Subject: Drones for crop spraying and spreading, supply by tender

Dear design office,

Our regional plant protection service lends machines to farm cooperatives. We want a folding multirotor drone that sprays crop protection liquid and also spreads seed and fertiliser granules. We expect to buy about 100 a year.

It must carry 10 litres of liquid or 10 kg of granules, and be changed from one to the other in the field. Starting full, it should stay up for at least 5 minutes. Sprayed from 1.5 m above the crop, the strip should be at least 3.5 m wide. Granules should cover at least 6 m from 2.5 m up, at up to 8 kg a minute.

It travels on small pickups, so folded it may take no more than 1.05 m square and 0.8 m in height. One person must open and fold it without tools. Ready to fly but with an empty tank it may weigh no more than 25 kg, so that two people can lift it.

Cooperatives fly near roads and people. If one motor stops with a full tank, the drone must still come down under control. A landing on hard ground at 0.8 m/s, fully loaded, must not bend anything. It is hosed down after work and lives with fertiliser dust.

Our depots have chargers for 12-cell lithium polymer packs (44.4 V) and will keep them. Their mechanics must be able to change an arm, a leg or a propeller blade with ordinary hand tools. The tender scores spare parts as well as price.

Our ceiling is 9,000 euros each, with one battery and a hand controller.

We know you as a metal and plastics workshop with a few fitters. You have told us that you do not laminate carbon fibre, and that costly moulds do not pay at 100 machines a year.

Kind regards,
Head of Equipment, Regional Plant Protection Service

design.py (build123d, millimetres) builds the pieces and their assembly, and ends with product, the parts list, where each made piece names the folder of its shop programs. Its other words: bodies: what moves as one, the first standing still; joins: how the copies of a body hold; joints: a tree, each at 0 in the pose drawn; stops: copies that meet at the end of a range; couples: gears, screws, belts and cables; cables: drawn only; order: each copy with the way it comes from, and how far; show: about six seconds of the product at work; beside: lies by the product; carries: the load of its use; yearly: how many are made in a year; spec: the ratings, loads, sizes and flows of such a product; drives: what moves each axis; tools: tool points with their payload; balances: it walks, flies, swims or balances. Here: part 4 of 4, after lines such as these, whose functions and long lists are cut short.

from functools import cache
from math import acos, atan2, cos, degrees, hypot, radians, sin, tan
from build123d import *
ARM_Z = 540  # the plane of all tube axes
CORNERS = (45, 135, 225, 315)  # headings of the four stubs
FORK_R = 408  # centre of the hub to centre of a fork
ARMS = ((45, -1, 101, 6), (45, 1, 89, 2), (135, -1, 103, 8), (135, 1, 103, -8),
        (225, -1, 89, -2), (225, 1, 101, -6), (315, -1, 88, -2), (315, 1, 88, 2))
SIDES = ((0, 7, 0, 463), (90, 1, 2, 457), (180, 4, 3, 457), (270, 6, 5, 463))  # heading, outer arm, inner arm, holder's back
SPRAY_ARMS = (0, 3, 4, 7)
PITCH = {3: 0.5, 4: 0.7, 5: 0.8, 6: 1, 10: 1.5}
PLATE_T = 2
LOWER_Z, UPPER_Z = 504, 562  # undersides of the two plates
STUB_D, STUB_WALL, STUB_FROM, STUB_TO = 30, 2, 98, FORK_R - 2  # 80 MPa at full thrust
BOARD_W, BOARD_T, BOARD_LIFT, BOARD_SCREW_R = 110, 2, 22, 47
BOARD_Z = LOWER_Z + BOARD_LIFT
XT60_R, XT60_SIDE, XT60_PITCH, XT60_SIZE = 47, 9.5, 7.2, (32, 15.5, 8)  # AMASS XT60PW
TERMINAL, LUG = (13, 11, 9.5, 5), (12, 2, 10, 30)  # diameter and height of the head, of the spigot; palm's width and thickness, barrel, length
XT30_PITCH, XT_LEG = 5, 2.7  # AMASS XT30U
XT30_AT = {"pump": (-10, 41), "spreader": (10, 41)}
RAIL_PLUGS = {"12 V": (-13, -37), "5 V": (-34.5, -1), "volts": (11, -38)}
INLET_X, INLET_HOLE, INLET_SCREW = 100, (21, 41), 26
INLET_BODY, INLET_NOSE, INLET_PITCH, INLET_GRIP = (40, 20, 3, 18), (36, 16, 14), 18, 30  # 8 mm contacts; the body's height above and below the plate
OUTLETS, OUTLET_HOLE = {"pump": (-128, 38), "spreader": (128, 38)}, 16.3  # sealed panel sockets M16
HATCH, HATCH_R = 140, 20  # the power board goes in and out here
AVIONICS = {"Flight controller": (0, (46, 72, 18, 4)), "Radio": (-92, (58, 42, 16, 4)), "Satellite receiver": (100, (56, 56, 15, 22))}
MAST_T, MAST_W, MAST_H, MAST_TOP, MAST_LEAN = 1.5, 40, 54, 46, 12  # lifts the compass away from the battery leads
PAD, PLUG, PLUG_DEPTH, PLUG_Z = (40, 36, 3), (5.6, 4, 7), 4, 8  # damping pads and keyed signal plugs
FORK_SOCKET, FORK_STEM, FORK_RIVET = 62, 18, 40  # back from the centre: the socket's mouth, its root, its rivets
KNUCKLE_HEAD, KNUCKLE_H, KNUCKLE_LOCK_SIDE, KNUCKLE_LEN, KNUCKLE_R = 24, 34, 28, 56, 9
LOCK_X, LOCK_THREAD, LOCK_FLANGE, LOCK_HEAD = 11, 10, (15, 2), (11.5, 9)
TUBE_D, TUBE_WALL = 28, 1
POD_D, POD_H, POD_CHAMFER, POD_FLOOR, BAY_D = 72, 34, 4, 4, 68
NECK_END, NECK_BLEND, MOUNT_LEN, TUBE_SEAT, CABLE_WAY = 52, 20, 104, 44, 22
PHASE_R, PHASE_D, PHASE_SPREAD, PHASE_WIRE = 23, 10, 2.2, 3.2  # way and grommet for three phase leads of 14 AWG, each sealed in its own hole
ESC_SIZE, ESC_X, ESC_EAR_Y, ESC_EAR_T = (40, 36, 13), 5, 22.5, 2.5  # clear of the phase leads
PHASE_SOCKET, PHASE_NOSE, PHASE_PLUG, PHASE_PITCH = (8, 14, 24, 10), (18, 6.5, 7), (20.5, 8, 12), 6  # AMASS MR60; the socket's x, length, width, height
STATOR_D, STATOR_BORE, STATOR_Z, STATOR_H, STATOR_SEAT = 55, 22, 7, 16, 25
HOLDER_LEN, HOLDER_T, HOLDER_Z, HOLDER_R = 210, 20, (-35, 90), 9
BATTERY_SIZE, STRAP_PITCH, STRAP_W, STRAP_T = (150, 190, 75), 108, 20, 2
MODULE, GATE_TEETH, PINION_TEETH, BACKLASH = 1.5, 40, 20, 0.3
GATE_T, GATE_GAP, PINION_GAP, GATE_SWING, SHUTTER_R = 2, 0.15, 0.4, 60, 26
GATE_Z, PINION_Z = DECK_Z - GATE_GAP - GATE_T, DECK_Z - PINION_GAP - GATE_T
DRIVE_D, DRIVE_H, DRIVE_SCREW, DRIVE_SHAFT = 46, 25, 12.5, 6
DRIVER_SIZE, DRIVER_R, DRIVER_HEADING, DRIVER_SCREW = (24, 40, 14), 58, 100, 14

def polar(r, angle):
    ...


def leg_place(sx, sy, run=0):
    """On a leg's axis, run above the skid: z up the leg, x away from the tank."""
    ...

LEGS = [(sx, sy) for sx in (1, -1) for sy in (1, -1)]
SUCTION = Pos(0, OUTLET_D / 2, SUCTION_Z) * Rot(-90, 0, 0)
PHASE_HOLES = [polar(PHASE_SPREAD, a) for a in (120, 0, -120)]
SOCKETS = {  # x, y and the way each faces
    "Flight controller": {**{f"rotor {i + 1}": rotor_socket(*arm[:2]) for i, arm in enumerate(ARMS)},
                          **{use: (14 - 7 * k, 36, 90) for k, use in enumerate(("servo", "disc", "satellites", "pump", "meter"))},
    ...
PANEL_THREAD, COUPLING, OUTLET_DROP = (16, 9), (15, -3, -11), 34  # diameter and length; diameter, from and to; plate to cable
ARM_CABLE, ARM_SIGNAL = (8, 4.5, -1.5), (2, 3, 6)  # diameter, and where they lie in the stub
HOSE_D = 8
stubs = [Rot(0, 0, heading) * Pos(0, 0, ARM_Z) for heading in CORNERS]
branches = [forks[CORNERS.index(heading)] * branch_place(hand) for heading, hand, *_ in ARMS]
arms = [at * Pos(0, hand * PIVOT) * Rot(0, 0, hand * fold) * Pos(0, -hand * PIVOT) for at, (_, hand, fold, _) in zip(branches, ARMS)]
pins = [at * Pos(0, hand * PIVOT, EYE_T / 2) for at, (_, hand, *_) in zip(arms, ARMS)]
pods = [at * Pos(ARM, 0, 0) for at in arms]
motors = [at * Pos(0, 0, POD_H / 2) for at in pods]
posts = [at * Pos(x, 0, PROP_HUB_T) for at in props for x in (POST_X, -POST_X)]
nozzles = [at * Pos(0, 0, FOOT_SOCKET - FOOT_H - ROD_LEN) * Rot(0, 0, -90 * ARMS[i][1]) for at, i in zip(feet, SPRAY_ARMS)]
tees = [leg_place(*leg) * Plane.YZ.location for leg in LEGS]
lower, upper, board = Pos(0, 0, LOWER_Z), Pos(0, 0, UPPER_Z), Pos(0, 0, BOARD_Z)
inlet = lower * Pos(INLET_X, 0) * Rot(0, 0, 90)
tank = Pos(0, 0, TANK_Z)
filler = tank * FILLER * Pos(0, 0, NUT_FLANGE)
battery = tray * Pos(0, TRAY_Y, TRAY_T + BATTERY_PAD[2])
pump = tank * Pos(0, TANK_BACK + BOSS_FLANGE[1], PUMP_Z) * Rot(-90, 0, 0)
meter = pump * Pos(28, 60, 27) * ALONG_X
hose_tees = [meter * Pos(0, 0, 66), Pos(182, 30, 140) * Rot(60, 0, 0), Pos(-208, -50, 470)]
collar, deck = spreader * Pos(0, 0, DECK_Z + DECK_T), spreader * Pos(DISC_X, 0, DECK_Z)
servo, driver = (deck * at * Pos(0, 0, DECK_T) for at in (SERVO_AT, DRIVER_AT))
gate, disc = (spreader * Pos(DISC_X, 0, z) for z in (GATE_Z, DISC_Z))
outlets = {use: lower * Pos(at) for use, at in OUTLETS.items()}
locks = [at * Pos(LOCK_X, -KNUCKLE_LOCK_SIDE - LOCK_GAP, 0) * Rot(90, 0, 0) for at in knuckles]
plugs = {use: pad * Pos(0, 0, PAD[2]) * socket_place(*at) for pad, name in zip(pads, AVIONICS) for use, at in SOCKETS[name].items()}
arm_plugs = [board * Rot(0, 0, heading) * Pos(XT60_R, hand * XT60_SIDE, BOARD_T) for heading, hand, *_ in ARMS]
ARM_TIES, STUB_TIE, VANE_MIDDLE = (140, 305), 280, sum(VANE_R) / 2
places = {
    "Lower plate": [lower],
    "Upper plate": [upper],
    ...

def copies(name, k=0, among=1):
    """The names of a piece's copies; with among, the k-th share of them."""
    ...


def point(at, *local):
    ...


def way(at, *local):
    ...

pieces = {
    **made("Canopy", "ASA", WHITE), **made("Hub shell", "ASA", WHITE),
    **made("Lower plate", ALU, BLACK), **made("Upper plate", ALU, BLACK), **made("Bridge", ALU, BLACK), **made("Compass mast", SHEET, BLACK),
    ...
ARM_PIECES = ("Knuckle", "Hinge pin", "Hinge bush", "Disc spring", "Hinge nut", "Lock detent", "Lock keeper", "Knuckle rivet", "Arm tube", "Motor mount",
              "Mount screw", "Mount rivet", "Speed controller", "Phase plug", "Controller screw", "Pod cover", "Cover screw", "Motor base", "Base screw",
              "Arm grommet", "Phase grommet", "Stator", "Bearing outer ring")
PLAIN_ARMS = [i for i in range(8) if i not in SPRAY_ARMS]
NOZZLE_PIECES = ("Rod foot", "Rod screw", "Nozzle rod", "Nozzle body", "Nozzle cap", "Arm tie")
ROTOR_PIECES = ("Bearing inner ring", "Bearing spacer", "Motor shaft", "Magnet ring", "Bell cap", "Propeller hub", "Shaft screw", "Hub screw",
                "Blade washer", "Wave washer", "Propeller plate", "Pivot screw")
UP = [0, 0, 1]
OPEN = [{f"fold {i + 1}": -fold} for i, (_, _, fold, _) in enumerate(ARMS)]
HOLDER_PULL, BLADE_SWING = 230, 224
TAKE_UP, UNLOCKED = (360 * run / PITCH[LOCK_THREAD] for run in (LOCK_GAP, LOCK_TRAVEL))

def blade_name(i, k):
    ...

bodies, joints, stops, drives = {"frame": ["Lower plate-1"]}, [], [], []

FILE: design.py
for k, (heading, outer, inner, _) in enumerate(SIDES):
    bodies[f"holder {k + 1}"] = [f"Blade holder-{k + 1}"]
    drop = (ARM_Z - HOLDER_T / 2) / 2  # it is pulled off and laid on the ground
    joints.append({"name": f"holder {k + 1}", "type": "turn-slide", "on": "frame", "moves": f"holder {k + 1}", "loose": True,
                   "at": point(places["Blade holder"][k], 0, -drop, HOLDER_T / 2 - drop), "axis": way(Rot(0, 0, heading), 1, 0, 0),
                   "range": {"slide": [0, HOLDER_PULL], "turn": [0, 90]}, "after": {f"holder {k + 1}.slide": HOLDER_PULL}})
for i, (heading, hand, fold, _) in enumerate(ARMS):
    n = i + 1
    outer, inner = next(side[1:3] for side in SIDES if i in side[1:3])
    spread, fork = {**OPEN[outer], **OPEN[inner]}, f"Fork-{CORNERS.index(heading) + 1}"
    bodies[f"arm {n}"] = [c for name in ARM_PIECES for c in copies(name, i, 8)]
    bodies[f"arm {n}"] += [c for name in NOZZLE_PIECES if i in SPRAY_ARMS for c in copies(name, SPRAY_ARMS.index(i), 4)]
    bodies[f"arm {n}"] += [f"Cover plug-{PLAIN_ARMS.index(i) + 1}"] if i in PLAIN_ARMS else []
    bodies[f"lock {n}"] = [f"Lock screw-{n}"]
    bodies[f"rotor {n}"] = [c for name in ROTOR_PIECES for c in copies(name, i, 8)]
    joints += [
        {"name": f"fold {n}", "type": "hinge", "on": "frame", "moves": f"arm {n}", "at": point(pins[i]), "axis": [0, 0, hand], "range": [-fold, 0],
         "after": {f"lock {n}": UNLOCKED, **(OPEN[outer] if i == inner else {})}, "holds_by": [f"Hinge bush-{n}", fork]},
        {"name": f"lock {n}", "type": "screw", "on": f"arm {n}", "moves": f"lock {n}", "at": point(locks[i]), "axis": way(locks[i], 0, 0, 1),
         "pitch": PITCH[LOCK_THREAD], "range": [-TAKE_UP, UNLOCKED]},
        {"name": f"rotor {n}", "type": "hinge", "on": f"arm {n}", "moves": f"rotor {n}", "at": point(motors[i]), "axis": [0, 0, hand], "after": spread},
    ]
    stops += [{"joint": f"fold {n}", "at": -fold, "between": [f"Knuckle-{n}", fork]},
              {"joint": f"lock {n}", "at": UNLOCKED, "between": [f"Lock screw-{n}", f"Lock keeper-{n}"]}]
    drives.append({"joint": f"rotor {n}", "by": [f"Stator-{n}", f"Magnet ring-{n}"], "rated": 1.35, "peak": 2.4, "speed": 34800})  # 74 N at 5800 rpm
    for k, letter in enumerate("ab"):
        bodies[f"blade {n}{letter}"] = [blade_name(i, k), f"Blade bush-{2 * i + k + 1}"]
        joints.append({"name": f"blade {n}{letter}", "type": "hinge", "on": f"rotor {n}", "moves": f"blade {n}{letter}", "at": point(posts[2 * i + k]),
                       "axis": [0, 0, 1 - 2 * k], "range": [0, BLADE_SWING], "after": spread, "holds_by": [f"Wave washer-{2 * i + k + 1}", blade_name(i, k)]})
bodies |= {
    "disc": [c for name in ("Disc motor shaft", "Disc hub", "Set screw", "Spreader disc", "Disc screw", "End screw", "Vane") for c in copies(name)],
    "gate": ["Gate-1"],
    "gate servo": ["Servo horn-1", "Gate pinion-1", *copies("Pinion screw")],
    "lid": ["Tank lid-1"],
}
GATE_RATIO = GATE_TEETH / PINION_TEETH
joints += [
    {"name": "disc", "type": "hinge", "on": "frame", "moves": "disc", "at": point(disc), "axis": UP},
    {"name": "gate servo", "type": "hinge", "on": "frame", "moves": "gate servo", "at": point(servo), "axis": [0, 0, -1], "range": [0, GATE_RATIO * GATE_SWING]},
    {"name": "gate", "type": "hinge", "on": "frame", "moves": "gate", "at": point(deck), "axis": UP, "range": [0, GATE_SWING]},
    {"name": "lid", "type": "screw", "on": "frame", "moves": "lid", "at": point(filler), "axis": way(filler, 0, 0, 1), "pitch": 4, "range": [0, 1080], "comes_out": True},
]
drives += [
    {"joint": "disc", "by": ["Disc motor-1", "Disc motor shaft-1"], "rated": 0.2, "peak": 0.6, "speed": 7200},  # 10 kg a minute take 0.15 N m
    {"joint": "gate servo", "by": ["Gate servo-1", "Servo horn-1"], "rated": 1, "peak": 1.5, "speed": 120},
]


def each(first, second, how):
    """Joins two pieces copy by copy; where one has more copies, they are shared out evenly."""
    a, b = copies(first), copies(second)
    count = max(len(a), len(b))
    return [[a[n * len(a) // count], b[n * len(b) // count], how] for n in range(count)]


joins = [
    *each("Shell nut", "Lower plate", "press"), *each("Standoff", "Lower plate", "press"), *each("Canopy post", "Upper plate", "press"),
    *each("Bridge nut", "Upper plate", "press"), *each("Tray nut", "Battery tray", "press"), *each("Stub seal", "Stub", "press"), *each("Stub tie", "Stub", "tie"),
    *([tie, f"Arm tube-{i + 1}", "tie"] for k, i in enumerate(SPRAY_ARMS) for tie in copies("Arm tie", k, 4)),
    *each("Root clamp", "Stub", "clamp"), *each("Stub boot", "Stub", "press"), *each("Fork", "Stub", "glue"),
    *each("Arm plug", "Power board", "solder"), *each("Arm fuse", "Power board", "solder"), *each("Power terminal", "Power board", "solder"), *each("Canopy seal", "Upper plate", "glue"),
    *([f"Damping pad-{n + 1}", other, "glue"] for n, (name, base) in enumerate(zip(AVIONICS, ("Bridge", "Bridge", "Compass mast"))) for other in (f"{name}-1", f"{base}-1")),

    *each("Knuckle", "Arm tube", "glue"), *each("Motor mount", "Arm tube", "clamp"), *each("Hinge bush", "Knuckle", "press"),
    *each("Fork rivet", "Fork", "crimp"), *each("Fork rivet", "Stub", "crimp"), *each("Knuckle rivet", "Knuckle", "crimp"), *each("Knuckle rivet", "Arm tube", "crimp"),
    *each("Mount rivet", "Motor mount", "crimp"), *each("Mount rivet", "Arm tube", "crimp"), *each("Arm grommet", "Arm tube", "press"),
    *([f"Cover plug-{k + 1}", f"Pod cover-{i + 1}", "press"] for k, i in enumerate(PLAIN_ARMS)),
    *([f"Blade bush-{2 * i + k + 1}", blade_name(i, k), "press"] for i in range(8) for k in range(2)),
    *each("Stator", "Motor base", "glue"), *each("Bearing outer ring", "Motor base", "glue"), *each("Bearing inner ring", "Motor shaft", "press"),
    *each("Magnet ring", "Bell cap", "glue"),  # the hub screws carry the torque from the bell; the shaft screw only holds it down
    *each("Nozzle rod", "Rod foot", "glue"), *each("Nozzle body", "Nozzle rod", "glue"), *each("Phase grommet", "Motor base", "press"),
    *each("Tee half", "Leg", "clamp"), *each("Tee half", "Skid", "glue"), *each("Skid sleeve", "Skid", "glue"),  # a skid comes off the legs with its tees
    *([f"Tank clamp-{k + 1}", f"Leg-{k % 4 + 1}", "clamp"] for k in range(8)), *each("Dowel", "Spreader collar", "press"),
    *each("Tank neck", "Tank", "weld"), *each("Tank boss", "Tank", "weld"), *each("Rivet nut", "Tank", "crimp"), *each("Outlet bush", "Tank", "press"),
    *each("Battery pad", "Battery tray", "glue"), *each("Battery strap", "Battery", "tie"), *each("Gate bush", "Spreader deck", "glue"),
    ["Cap gasket-1", "Outlet cap-1", "rests"],  # the thread's crest keeps it in
    *each("Vane", "Spreader disc", "weld"),  # three spot welds each
    # Plugs hold by sprung contacts and latches, push-in fittings by collets; all come apart by hand
    *each("Battery plug", "Battery socket", "press"), *each("Phase plug", "Speed controller", "press"),
    *each("Flow meter", "Pump", "press"), *each("Hose tee", "Flow meter", "press"),
    *([f"Signal plug-{n + 1}", f"{name}-1", "press"] for n, name in enumerate(name for name in AVIONICS for _ in SOCKETS[name])),
]


# ---------------------------------------------------------------- order of assembly
def put(name, travel=30, local=(0, 0, 1), k=0, among=1, also=()):
    """Steps for a piece's copies, each coming from its own direction local; also: the rest of a bought unit."""
    steps = {}
    for copy in copies(name, k, among):
        number = int(copy.rpartition("-")[2])
        steps.setdefault(tuple(way(places[name][number - 1], *local)), []).extend([copy, *(f"{other}-{number}" for other in also)])
    return [{"put": names, "from": list(direction), "travel": travel} for direction, names in steps.items()]


def group(name, steps, direction, travel):
    return [{"group": name, "steps": steps}, {"put": [f"@{name}"], "from": direction, "travel": travel}]


DOWN, BELOW = [0, 0, -1], (0, 0, -1)


def stub_steps(k):
    steps = [*put("Stub", k=k, among=4), *put("Stub boot", 130, BELOW, k, 4), *put("Fork", 70, (1, 0, 0), k, 4),
             *put("Fork rivet", k=k, among=4)]
    return group(f"stub {k + 1}", steps, way(stubs[k], 1, 0, 0), 140)


def arm_steps(i):
    own = dict(k=i, among=8)
    bell = group(f"bell {i + 1}", [*put("Bell cap", **own), *put("Magnet ring", 20, BELOW, **own)], UP, 40)
    motor = [*put("Motor base", **own), *put("Bearing outer ring", 15, BELOW, 2 * i, 16, ["Bearing inner ring"]), *put("Bearing spacer", **own),
             *put("Bearing outer ring", 15, k=2 * i + 1, among=16, also=["Bearing inner ring"]), *put("Stator", **own), *put("Motor shaft", 45, BELOW, **own), *bell]
    cover = put("Pod cover", 20, BELOW, **own)
    rod = []
    if i in SPRAY_ARMS:
        spray = dict(k=SPRAY_ARMS.index(i), among=4)
        cover = group(f"cover {i + 1}", [*cover, *put("Rod foot", 20, BELOW, **spray), *put("Rod screw", **spray)], DOWN, 20)
        rod = [*put("Nozzle rod", 30, BELOW, **spray), *put("Nozzle body", 30, BELOW, also=["Nozzle cap"], **spray)]
    else:
        cover = group(f"cover {i + 1}", [*cover, *put("Cover plug", 10, BELOW, PLAIN_ARMS.index(i), 4)], DOWN, 20)
    bush = {"put": [f"Hinge bush-{i + 1}"], "path": [[0, 0, 8], [25 * v for v in way(arms[i], -1, 0, 0)]]}
    steps = [*put("Motor mount", **own), *group(f"motor {i + 1}", motor, UP, 20), *put("Base screw", 45, **own),
             *put("Phase grommet", 45, BELOW, **own), *put("Speed controller", 40, **own), *put("Controller screw", 40, **own),
             {"put": [f"Phase plug-{i + 1}"], "path": [[8 * v for v in way(pods[i], -1, 0, 0)], [0, 0, -30]]},
             *cover, *put("Cover screw", **own), *put("Arm tube", 70, BELOW, **own), *put("Mount rivet", **own), *put("Mount screw", **own),
             *put("Arm grommet", 10, BELOW, **own), *put("Knuckle", 40, (-1, 0, 0), **own), *put("Knuckle rivet", **own), bush,
             *put("Lock screw", **own), *put("Lock keeper", **own), *put("Lock detent", **own), *rod]
    return [{"group": f"arm {i + 1}", "steps": steps}, {"put": [f"@arm {i + 1}"], "path": [[19 * v for v in way(branches[i], 1, 0.45 * ARMS[i][1], 0)], [0, 0, 320]]},
            *put("Hinge pin", 50, **own), *(step for k in range(2) for step in put("Disc spring", 15, BELOW, 2 * i + k, 16)), *put("Hinge nut", 15, **own)]


def blade_steps(n):
    steps = [{"put": [blade_name(*divmod(n, 2))]}, *put("Blade bush", 15, k=n, among=16)]
    return group(f"blade {n + 1}", steps, UP, 30)


def clamp_steps(first):
    return [{"put": [f"Tank clamp-{first + k}"], "from": way(leg_place(*leg), 0, 0, -1), "travel": 420} for k, leg in enumerate(LEGS)]


tank_steps = [*put("Tank"), *put("Tank neck", 20, BELOW), *put("Tank boss", 20), *put("Rivet nut", 20), *put("Filler gasket"), *put("Filler ring"), *put("Filler screw"),
              *put("Tank lid"), *put("Outlet bush"), *put("Tank outlet"), *put("Pump"), *put("Pump screw"), *put("Flow meter"), *put("Hose tee")]
disc_steps = [*put("Spreader disc"), *put("Vane"), *put("Disc hub"), *put("Disc screw")]
spreader_steps = [*put("Spreader deck"), *put("Disc motor", 60, also=["Disc motor shaft"]), *put("Gate servo", also=["Servo horn"]), *put("Disc driver"), *put("Deck screw"),
                  *put("Spreader guard", 50, BELOW), *put("Guard bolt"), *put("Guard nut"),
                  *group("collar", [*put("Spreader collar"), *put("Dowel"), *put("Union nut", 60, BELOW)], UP, 60), *put("Collar screw"),
                  *put("Gate", 60, BELOW), *put("Gate bush", 60, BELOW), *put("Gate pinion", 20, BELOW), *put("Pinion screw"),
                  *group("disc", disc_steps, DOWN, 30), *put("End screw"), *put("Set screw", 15)]
order = [
    *put("Lower plate"), *put("Shell nut"), *put("Standoff", 30, BELOW), *put("Hub shell", 70, BELOW), *put("Shell screw"),
    *put("Leg socket", 30, BELOW), *put("Leg screw"), *put("Battery socket", 30, BELOW), *put("Socket screw"),
    *put("Panel socket", 30, BELOW), *put("Panel nut"), *put("Root clamp", 70), *put("Lower screw"),
    *(step for k in range(4) for step in stub_steps(k)), *put("Stub seal", 12, BELOW),
    *group("top", [*put("Upper plate"), *put("Canopy post", 30, BELOW), *put("Bridge nut"), *put("Canopy seal")], UP, 30),
    *put("Key screw"), *put("Upper screw"), *put("Pinch screw", 45),
    *group("board", [*put("Power board"), *put("Arm fuse"), *put("Arm plug"), *put("Power terminal")], UP, 60), *put("Board screw"), *put("Cable lug", 15), *put("Terminal screw"),
    *put("Leg", 50, BELOW), *put("Leg bolt", 40), *put("Leg nut"),
    *clamp_steps(5), *group("tray", [*put("Battery tray"), *put("Tray nut"), *put("Battery pad")], DOWN, 450), *put("Tray screw"), *clamp_steps(1),
    *group("tank", tank_steps, DOWN, 450), *put("Tank screw"),
    *(step for k in range(0, 8, 2) for step in put("Tee half", k=k, among=8)),
    *({"put": [f"Skid-{k + 1}"], "from": way(tees[2 * k], 0, 0, -1), "travel": 30} for k in range(2)),
    *(step for k in range(1, 8, 2) for step in put("Tee half", k=k, among=8)), *put("Tee bolt"), *put("Tee nut"), *put("Skid sleeve", 170),
    *group("spreader", spreader_steps, DOWN, 40),
    *put("Panel plug", 20, BELOW), *put("Branch tee", 30, (0, -1, 0), 0, 2), *put("Branch tee", 30, (-1, 0, 0), 1, 2),
    *(step for column in (2, 1) for side in SIDES for step in arm_steps(side[column])),
    {"put": copies("Stub tie") + copies("Arm tie"), "in_place": "tied"},
    *put("Bridge"), *put("Compass mast"), *put("Bridge screw"), *put("Damping pad"), *(step for name in AVIONICS for step in put(name)), *put("Signal plug", 8), *put("Canopy", 60), *put("Canopy screw"),
    *put("Propeller hub"), *put("Shaft screw"), *put("Hub screw"), *put("Blade washer"), *(step for n in range(16) for step in blade_steps(n)), *put("Wave washer"),
    *put("Propeller plate"), *put("Pivot screw"), *put("Blade holder", HOLDER_PULL, (1, 0, 0)),
    {"put": ["Battery-1"], "path": [[0, 0, 5], [0, 220, 0]]}, {"put": copies("Battery strap"), "in_place": "tied"}, *put("Battery plug", 20, BELOW),
    *group("cap", [*put("Outlet cap"), *put("Cap gasket")], [0, 1, 0], 200), *put("Strainer", 200, (0, 1, 0)),
    {"put": ["Remote-1", "Remote screen-1", *copies("Remote button")], "from": [0, -1, 0], "travel": 300},
]


# ---------------------------------------------------------------- cables and hoses
def via(at, spot, heading, body="frame"):
    return [body, point(at, *spot), way(at, *heading)]


def lead(d, finish, *through):
    return {"d": d, "finish": finish, "through": list(through)}


WORLD, X, Y, Z = Pos(), (1, 0, 0), (0, 1, 0), (0, 0, 1)
RED, DARK, GREY, HOSE = "#b3201b rubber", "black rubber", "#77797c rubber", "#202022 rubber"
BOARD_TOP = BOARD_Z + BOARD_T
DECK_TOP = UPPER_Z + 2 * PLATE_T + PAD[2]
SOCKET_H = 11  # of the small sockets on the power board


def out_of(use):
    return via(plugs[use], (0, 0, PLUG[2]), Z)


def into(use):
    return via(plugs[use], (0, 0, PLUG[2]), BELOW)


def arm_leads(i):
    """Supply and signal through stub, fork, hinge and arm to the speed controller; three phases from its plug up to the stator.
    The supply is two cores of 12 AWG in one braided sheath; as the arm opens, its slack slides back into the tube."""
    heading, hand, *_ = ARMS[i]
    stub, arm = stubs[CORNERS.index(heading)], f"arm {i + 1}"
    along = lambda y, z, end_y: [via(stub, (STUB_FROM - 2, y * hand, z), X), via(stub, (STUB_FROM + 20, y * hand, z), X), via(stub, (FORK_R - 25, y * hand, z), X),
                                 via(branches[i], (-22, 0, z), X), via(branches[i], (0, 0, z), X), via(arms[i], (0, 0, z), X, arm), via(arms[i], (KNUCKLE_LEN, 0, z), X, arm),
                                 via(pods[i], (-MOUNT_LEN, 0, z), X, arm), via(pods[i], (-TUBE_SEAT - 6, end_y / 3, z), (1, end_y / 60, 0.1), arm),
                                 via(pods[i], (ESC_X - ESC_SIZE[0] / 2, end_y, 5), X, arm)]
    phase = lambda k, x, y: [via(places["Phase plug"][i], (k * PHASE_PITCH, 0, -PHASE_PLUG[2]), BELOW, arm),
                             *(via(motors[i], (x - PHASE_R, y, z), Z, arm) for z in (-POD_FLOOR - 3, STATOR_Z - 2.3))]
    return [lead(ARM_CABLE[0], DARK, via(arm_plugs[i], (XT60_SIZE[0] - 2, 0, XT60_SIZE[2] / 2), X), *along(*ARM_CABLE[1:], 11)),
            lead(ARM_SIGNAL[0], GREY, out_of(f"rotor {i + 1}"), via(stub, (HATCH / 2, 5 * hand, UPPER_Z - ARM_Z + 1), (1, 0, -1.2)), *along(*ARM_SIGNAL[1:], -11)),
            *(lead(PHASE_WIRE, DARK, *phase(k, x, y)) for k, (x, y) in enumerate(PHASE_HOLES, -1))]


def nozzle_hose(i, *start):
    """From its tee along the underside of stub and arm, beside the tube where the holder sits, and down the rod."""
    heading, hand, *_ = ARMS[i]
    stub, arm = stubs[CORNERS.index(heading)], f"arm {i + 1}"
    beside = (TUBE_D + HOSE_D) / 2
    return lead(HOSE_D, HOSE, *start, via(stub, (STUB_TIE, 0, -(STUB_D + HOSE_D) / 2), X), via(stub, (FORK_R - FORK_SOCKET, 0, -22), X),
                via(branches[i], (-8, 0, -23), X), via(arms[i], (12, 0, -23), X, arm), via(arms[i], (ARM_TIES[0], 0, -beside), X, arm), via(arms[i], (182, -14.5 * hand, -14.5), (1, -0.25 * hand, 0.25), arm),
                via(arms[i], (225, -20 * hand, 0), X, arm), via(arms[i], (ARM_TIES[1], -beside * hand, 0), X, arm), via(arms[i], (345, -18 * hand, -13), (1, 0, -0.4), arm),
                via(pods[i], (-85, -15 * hand, -25), (1, 0, -0.4), arm),
                via(pods[i], (-6, -16 * hand, -95), (0.25, 0, -1), arm), via(nozzles[SPRAY_ARMS.index(i)], (17, 0, 0), BELOW, arm))


def from_socket(spot, dx=0):
    return via(board, (spot[0] + dx, spot[1], BOARD_T + SOCKET_H), Z)


SIDE = {"pump": -1, "spreader": 1}


def pin_of(use, k, z):
    """The k-th pin of a panel connector, at the socket's back or the plug's tail."""
    return via(outlets[use], (*polar(3, 72 * k), z), BELOW)


def to_outlet(use, k, *start):
    """Inside the hub, over the power board to a panel socket."""
    (x, y), side = OUTLETS[use], SIDE[use]
    return [*start, via(WORLD, (side * 84, y - 16 + 2 * k, BOARD_TOP + 22), (side, 0, 0)), via(WORLD, (x - side * 6, y - 6 + k, BOARD_TOP + 12), (side * 0.6, 0.5, -1)),
            pin_of(use, k, PANEL_THREAD[1])]


def signal_to_outlet(signal, use, k):
    side = SIDE[use]
    return to_outlet(use, k, out_of(signal), via(WORLD, (side * 36, 50 + k, DECK_TOP + 4), (side, 0, -0.6)), via(WORLD, (side * 54, 34 + k, UPPER_Z - 6), (side, -0.6, -0.4)))


def to_pump(k):
    """From its plug over the tank's shoulder, clear of the battery's way out."""
    return [pin_of("pump", k, -OUTLET_DROP), via(WORLD, (-112 + 2 * k, 90, 425), (0.3, 1, -0.6)), via(WORLD, (-70, 136 + 2 * k, 402), (1, 0.3, -0.1))]


def to_spreader(k):
    """From its plug down the tank's flank."""
    return [pin_of("spreader", k, -OUTLET_DROP), via(WORLD, (150, 24 + 3 * k, 410), (0.2, 0, -1)), via(WORLD, (160, 24 + 3 * k, 300), BELOW),
            via(WORLD, (132, 40 + 3 * k, 180), (-0.5, 0.2, -1))]


def to_driver(k):
    return [*to_spreader(k), via(driver, (DRIVER_SIZE[0] / 2 + 24, 4 * k - 10, 22), (-0.7, 0.3, -1)), via(driver, (DRIVER_SIZE[0] / 2, 4 * k - 4, 7), (-1, 0, 0))]


def to_controller(use, x, y):
    """Up through the hatch beside the bridge, to a socket at the flight controller's front."""
    side = 1 if x > 0 else -1
    return [via(WORLD, (x, y, UPPER_Z), (-0.2 * side, -0.4, 1)), via(WORLD, (26 * side, y - 10, DECK_TOP + PLUG_Z), (-side, 0, 0)), into(use)]


# Rails
#   44.4 V from the battery, fused in its pack, through its anti-spark plug and 6 AWG leads to two bolted terminals on the power board:
#   110 A hovering with a full tank, 300 A for seconds
#     rotors 1 to 8: a speed controller each, 14 A hovering and 37 A peak, on a 50 A fuse, an XT60 plug and 12 AWG cores; signal from the flight controller;
#       phases 24 A hovering and 45 A peak, on an MR60 plug and 14 AWG leads
#     pump, 1.4 A, and the disc motor's driver, 2 A, each fused on the board and led out through a panel connector with its signals
#   12 V, 2 A, stepped down on the board, for the wet loads only: gate servo and flow meter, each behind a resettable fuse of its own
#   5 V, 2 A, stepped down on the board by a converter of its own, never leaves the hub: radio, flight controller, and through it the satellite receiver
#   The flight controller reads the battery's voltage from a divider on the board, and its current, charge and temperature from the pack's data lead;
#   it warns the pilot, and lands before the pack is empty.
# The rotors have no brake or encoder. The radio disarms them, and the battery plug isolates the aircraft.
# Each signal lead and each 12 V or 5 V lead has its return in the same sheath, and so has each arm's supply
cables = [cable for i in range(8) for cable in arm_leads(i)]
PLUG_TAIL, BATTERY_LEAD = -INLET_BODY[3] - INLET_GRIP, 8.5
for k, (side, finish) in enumerate(zip((1, -1), (RED, DARK))):
    height = 10 + 4.5 * side
    cables += [
        lead(BATTERY_LEAD, finish, via(battery, (BATTERY_SIZE[0] / 2, 76, height), X), via(battery, (INLET_X + 6, 40, height), (0, -1, 0)),
             via(inlet, (side * INLET_PITCH / 2, 0, PLUG_TAIL), Z)),
        lead(BATTERY_LEAD, finish, via(inlet, (side * INLET_PITCH / 2, 0, INLET_BODY[2]), Z), via(places["Cable lug"][k], (LUG[3], 0, LUG[2] / 2 - 0.5), (-1, 0, 0))),
        *(lead(2, finish, *to_outlet(use, k, from_socket(XT30_AT[use], XT30_PITCH / 2 * side))) for use in OUTLETS),
        lead(2, finish, *to_pump(k), via(pump, (2 * side, -45, 26), Y)),
        lead(2, finish, *to_driver(k)),
    ]
cables += [
    lead(3, GREY, via(battery, (BATTERY_SIZE[0] / 2, 76, 24), X), via(battery, (INLET_X - 8, 30, 20), (0, -1, 0)), via(inlet, (0, 6, PLUG_TAIL), Z)),
    lead(2, GREY, via(inlet, (0, 6, INLET_BODY[2]), Z), via(WORLD, (70, -24, BOARD_TOP + 24), (-1, -0.8, 0.2)), *to_controller("battery", 46, -42)),
    lead(2, GREY, from_socket(RAIL_PLUGS["volts"]), *to_controller("volts", 40, -46)),
    lead(3, DARK, from_socket(RAIL_PLUGS["5 V"], -2), via(WORLD, (-40, -24, BOARD_TOP + 24), (0, -1, 0.2)), *to_controller("5 V", -44, -44)),
    lead(3, DARK, from_socket(RAIL_PLUGS["5 V"], 2), via(WORLD, (-35, -28, BOARD_TOP + 24), (0, -1, 0.1)), via(WORLD, (-40, -56, UPPER_Z), (0, -0.3, 1)),
         via(WORLD, (-29, -58, DECK_TOP + 12), X), into("radio 5 V")),
    lead(3, GREY, out_of("radio"), into("radio out")),
    lead(3, GREY, out_of("satellites"), via(WORLD, (0, 52, DECK_TOP + MAST_H / 2 + PLUG_Z), Z), into("satellites out")),
    *(lead(2, GREY, *signal_to_outlet(signal, use, k)) for signal, use, k in (("pump", "pump", 2), ("meter", "pump", 3), ("disc", "spreader", 2), ("servo", "spreader", 3))),
    *(lead(3, DARK, *to_outlet(use, 4, from_socket(RAIL_PLUGS["12 V"], 2 * side), via(WORLD, (20 * side, 0, BOARD_TOP + 27), (side, 1, 0)))) for use, side in SIDE.items()),
    lead(2, GREY, *to_pump(2), via(pump, (8, -45, 26), Y)),
    *(lead(d, finish, *to_pump(k), via(WORLD, (30, 144 + 2 * k, 398), (1, 0, -0.3)), via(meter, (4 * k - 14, -16, 28), Y)) for d, finish, k in ((2, GREY, 3), (3, DARK, 4))),
    lead(2, GREY, *to_driver(2)),
    *(lead(2, DARK, via(driver, (-DRIVER_SIZE[0] / 2, y, 7), (-1, 0, 0)), via(driver, (DRIVE_D / 2 - DRIVER_R, y, 7), (-1, 0, 0))) for y in (-2.5, 0, 2.5)),
    lead(2, GREY, *to_spreader(3), via(servo, (20, 12, 24), (0, -1, 0))),
    lead(3, DARK, *to_spreader(4), via(servo, (14, 12, 24), (0, -1, 0))),
    lead(12, HOSE, via(tank * SUCTION, (0, 0, 25), Z), via(WORLD, (-45, 132, 184), (-1, 0.5, 0.3)), via(WORLD, (-95, 140, 236), Z), via(pump, (-38, 60, 27), X)),
    lead(8, HOSE, via(hose_tees[0], (8, 0, 26), Z), via(WORLD, (168, 140, 225), BELOW), via(WORLD, (180, 110, 118), (0, -1, -0.6)), via(hose_tees[1], (0, 0, -20), Z)),
    lead(8, HOSE, via(hose_tees[0], (-8, 0, 26), Z), via(WORLD, (152, 165, 325), Z), via(WORLD, (60, 185, 400), (-1, 0, 0)), via(WORLD, (-130, 140, 400), (-1, -0.6, 0)),
         via(WORLD, (-205, 10, 395), (0, -1, 0)), via(hose_tees[2], (0, 0, -20), Z)),
    nozzle_hose(0, via(hose_tees[1], (8, 0, 26), Z), via(WORLD, (186, -8, 260), (0, 0.15, 1)), via(WORLD, (176, 40, 450), (0, 0.5, 1))),
    nozzle_hose(7, via(hose_tees[1], (-8, 0, 26), Z), via(WORLD, (174, -24, 260), Z), via(WORLD, (176, -44, 450), (0, -0.5, 1))),
    nozzle_hose(3, via(hose_tees[2], (8, 0, 26), Z), via(WORLD, (-192, -10, 528), Y), via(WORLD, (-178, 120, 516), Y)),
    nozzle_hose(4, via(hose_tees[2], (-8, 0, 26), Z), via(WORLD, (-205, -85, 524), (0.3, -1, 0)), via(WORLD, (-182, -140, 516), (0, -1, 0))),
]

# ---------------------------------------------------------------- at work
ALL = range(1, 9)
show = [
    {"move": {**{f"holder {k}.slide": HOLDER_PULL for k in range(1, 5)}, **{f"lock {n}": UNLOCKED for n in ALL}}, "seconds": 0.5},
    {"move": {f"holder {k}.turn": 90 for k in range(1, 5)}, "seconds": 0.5},
    {"move": {name: angle for side in SIDES for name, angle in OPEN[side[1]].items()}, "seconds": 1},
    {"move": {name: angle for side in SIDES for name, angle in OPEN[side[2]].items()}, "seconds": 1},
    {"move": {**{f"lock {n}": 0 for n in ALL}, **{f"blade {n}{letter}": 90 for n in ALL for letter in "ab"}}, "seconds": 1},
    {"move": {**{f"rotor {n}": 360 for n in ALL}, "disc": 360}, "seconds": 1, "steady": True},
    {"move": {**{f"rotor {n}": 1440 for n in ALL}, "disc": 1440, "gate servo": GATE_RATIO * GATE_SWING}, "seconds": 2, "steady": True},
]

product = {
    "name": "Folding eight-rotor spraying and spreading drone, 10 L",
    "yearly": 100,
    "pieces": pieces,
    "bodies": bodies,
    "joins": joins,
    "joints": joints,
    "stops": stops,
    "couples": [{"follows": "gate", "drive": "gate servo", "ratio": 1 / GATE_RATIO, "between": ["Gate-1", "Gate pinion-1"]}],
    "drives": drives,
    "tools": [{"on": "Tank-1", "at": point(tank, 0, -30, 170), "payload_kg": 10}],
    "balances": True,  # it flies
    "cables": cables,
    "order": order,
    "show": show,
    "beside": ["Remote-1", "Remote screen-1", *copies("Remote button"), "Outlet cap-1", "Cap gasket-1", "Strainer-1"],
    "carries": [{"on": ["Tank-1"], "newtons": 100}],
    "spec": {
        "grams": 20000,
        "volts": 44.4,
        "flows": [{"of": "granules", "bar": 0, "in": point(filler, 0, 0, 8), "out": [0, 0, GATE_Z - 4], "bore": 40,
                   "open": {"gate servo": GATE_RATIO * GATE_SWING}, "shut": {"gate servo": 0}}],
    },
}
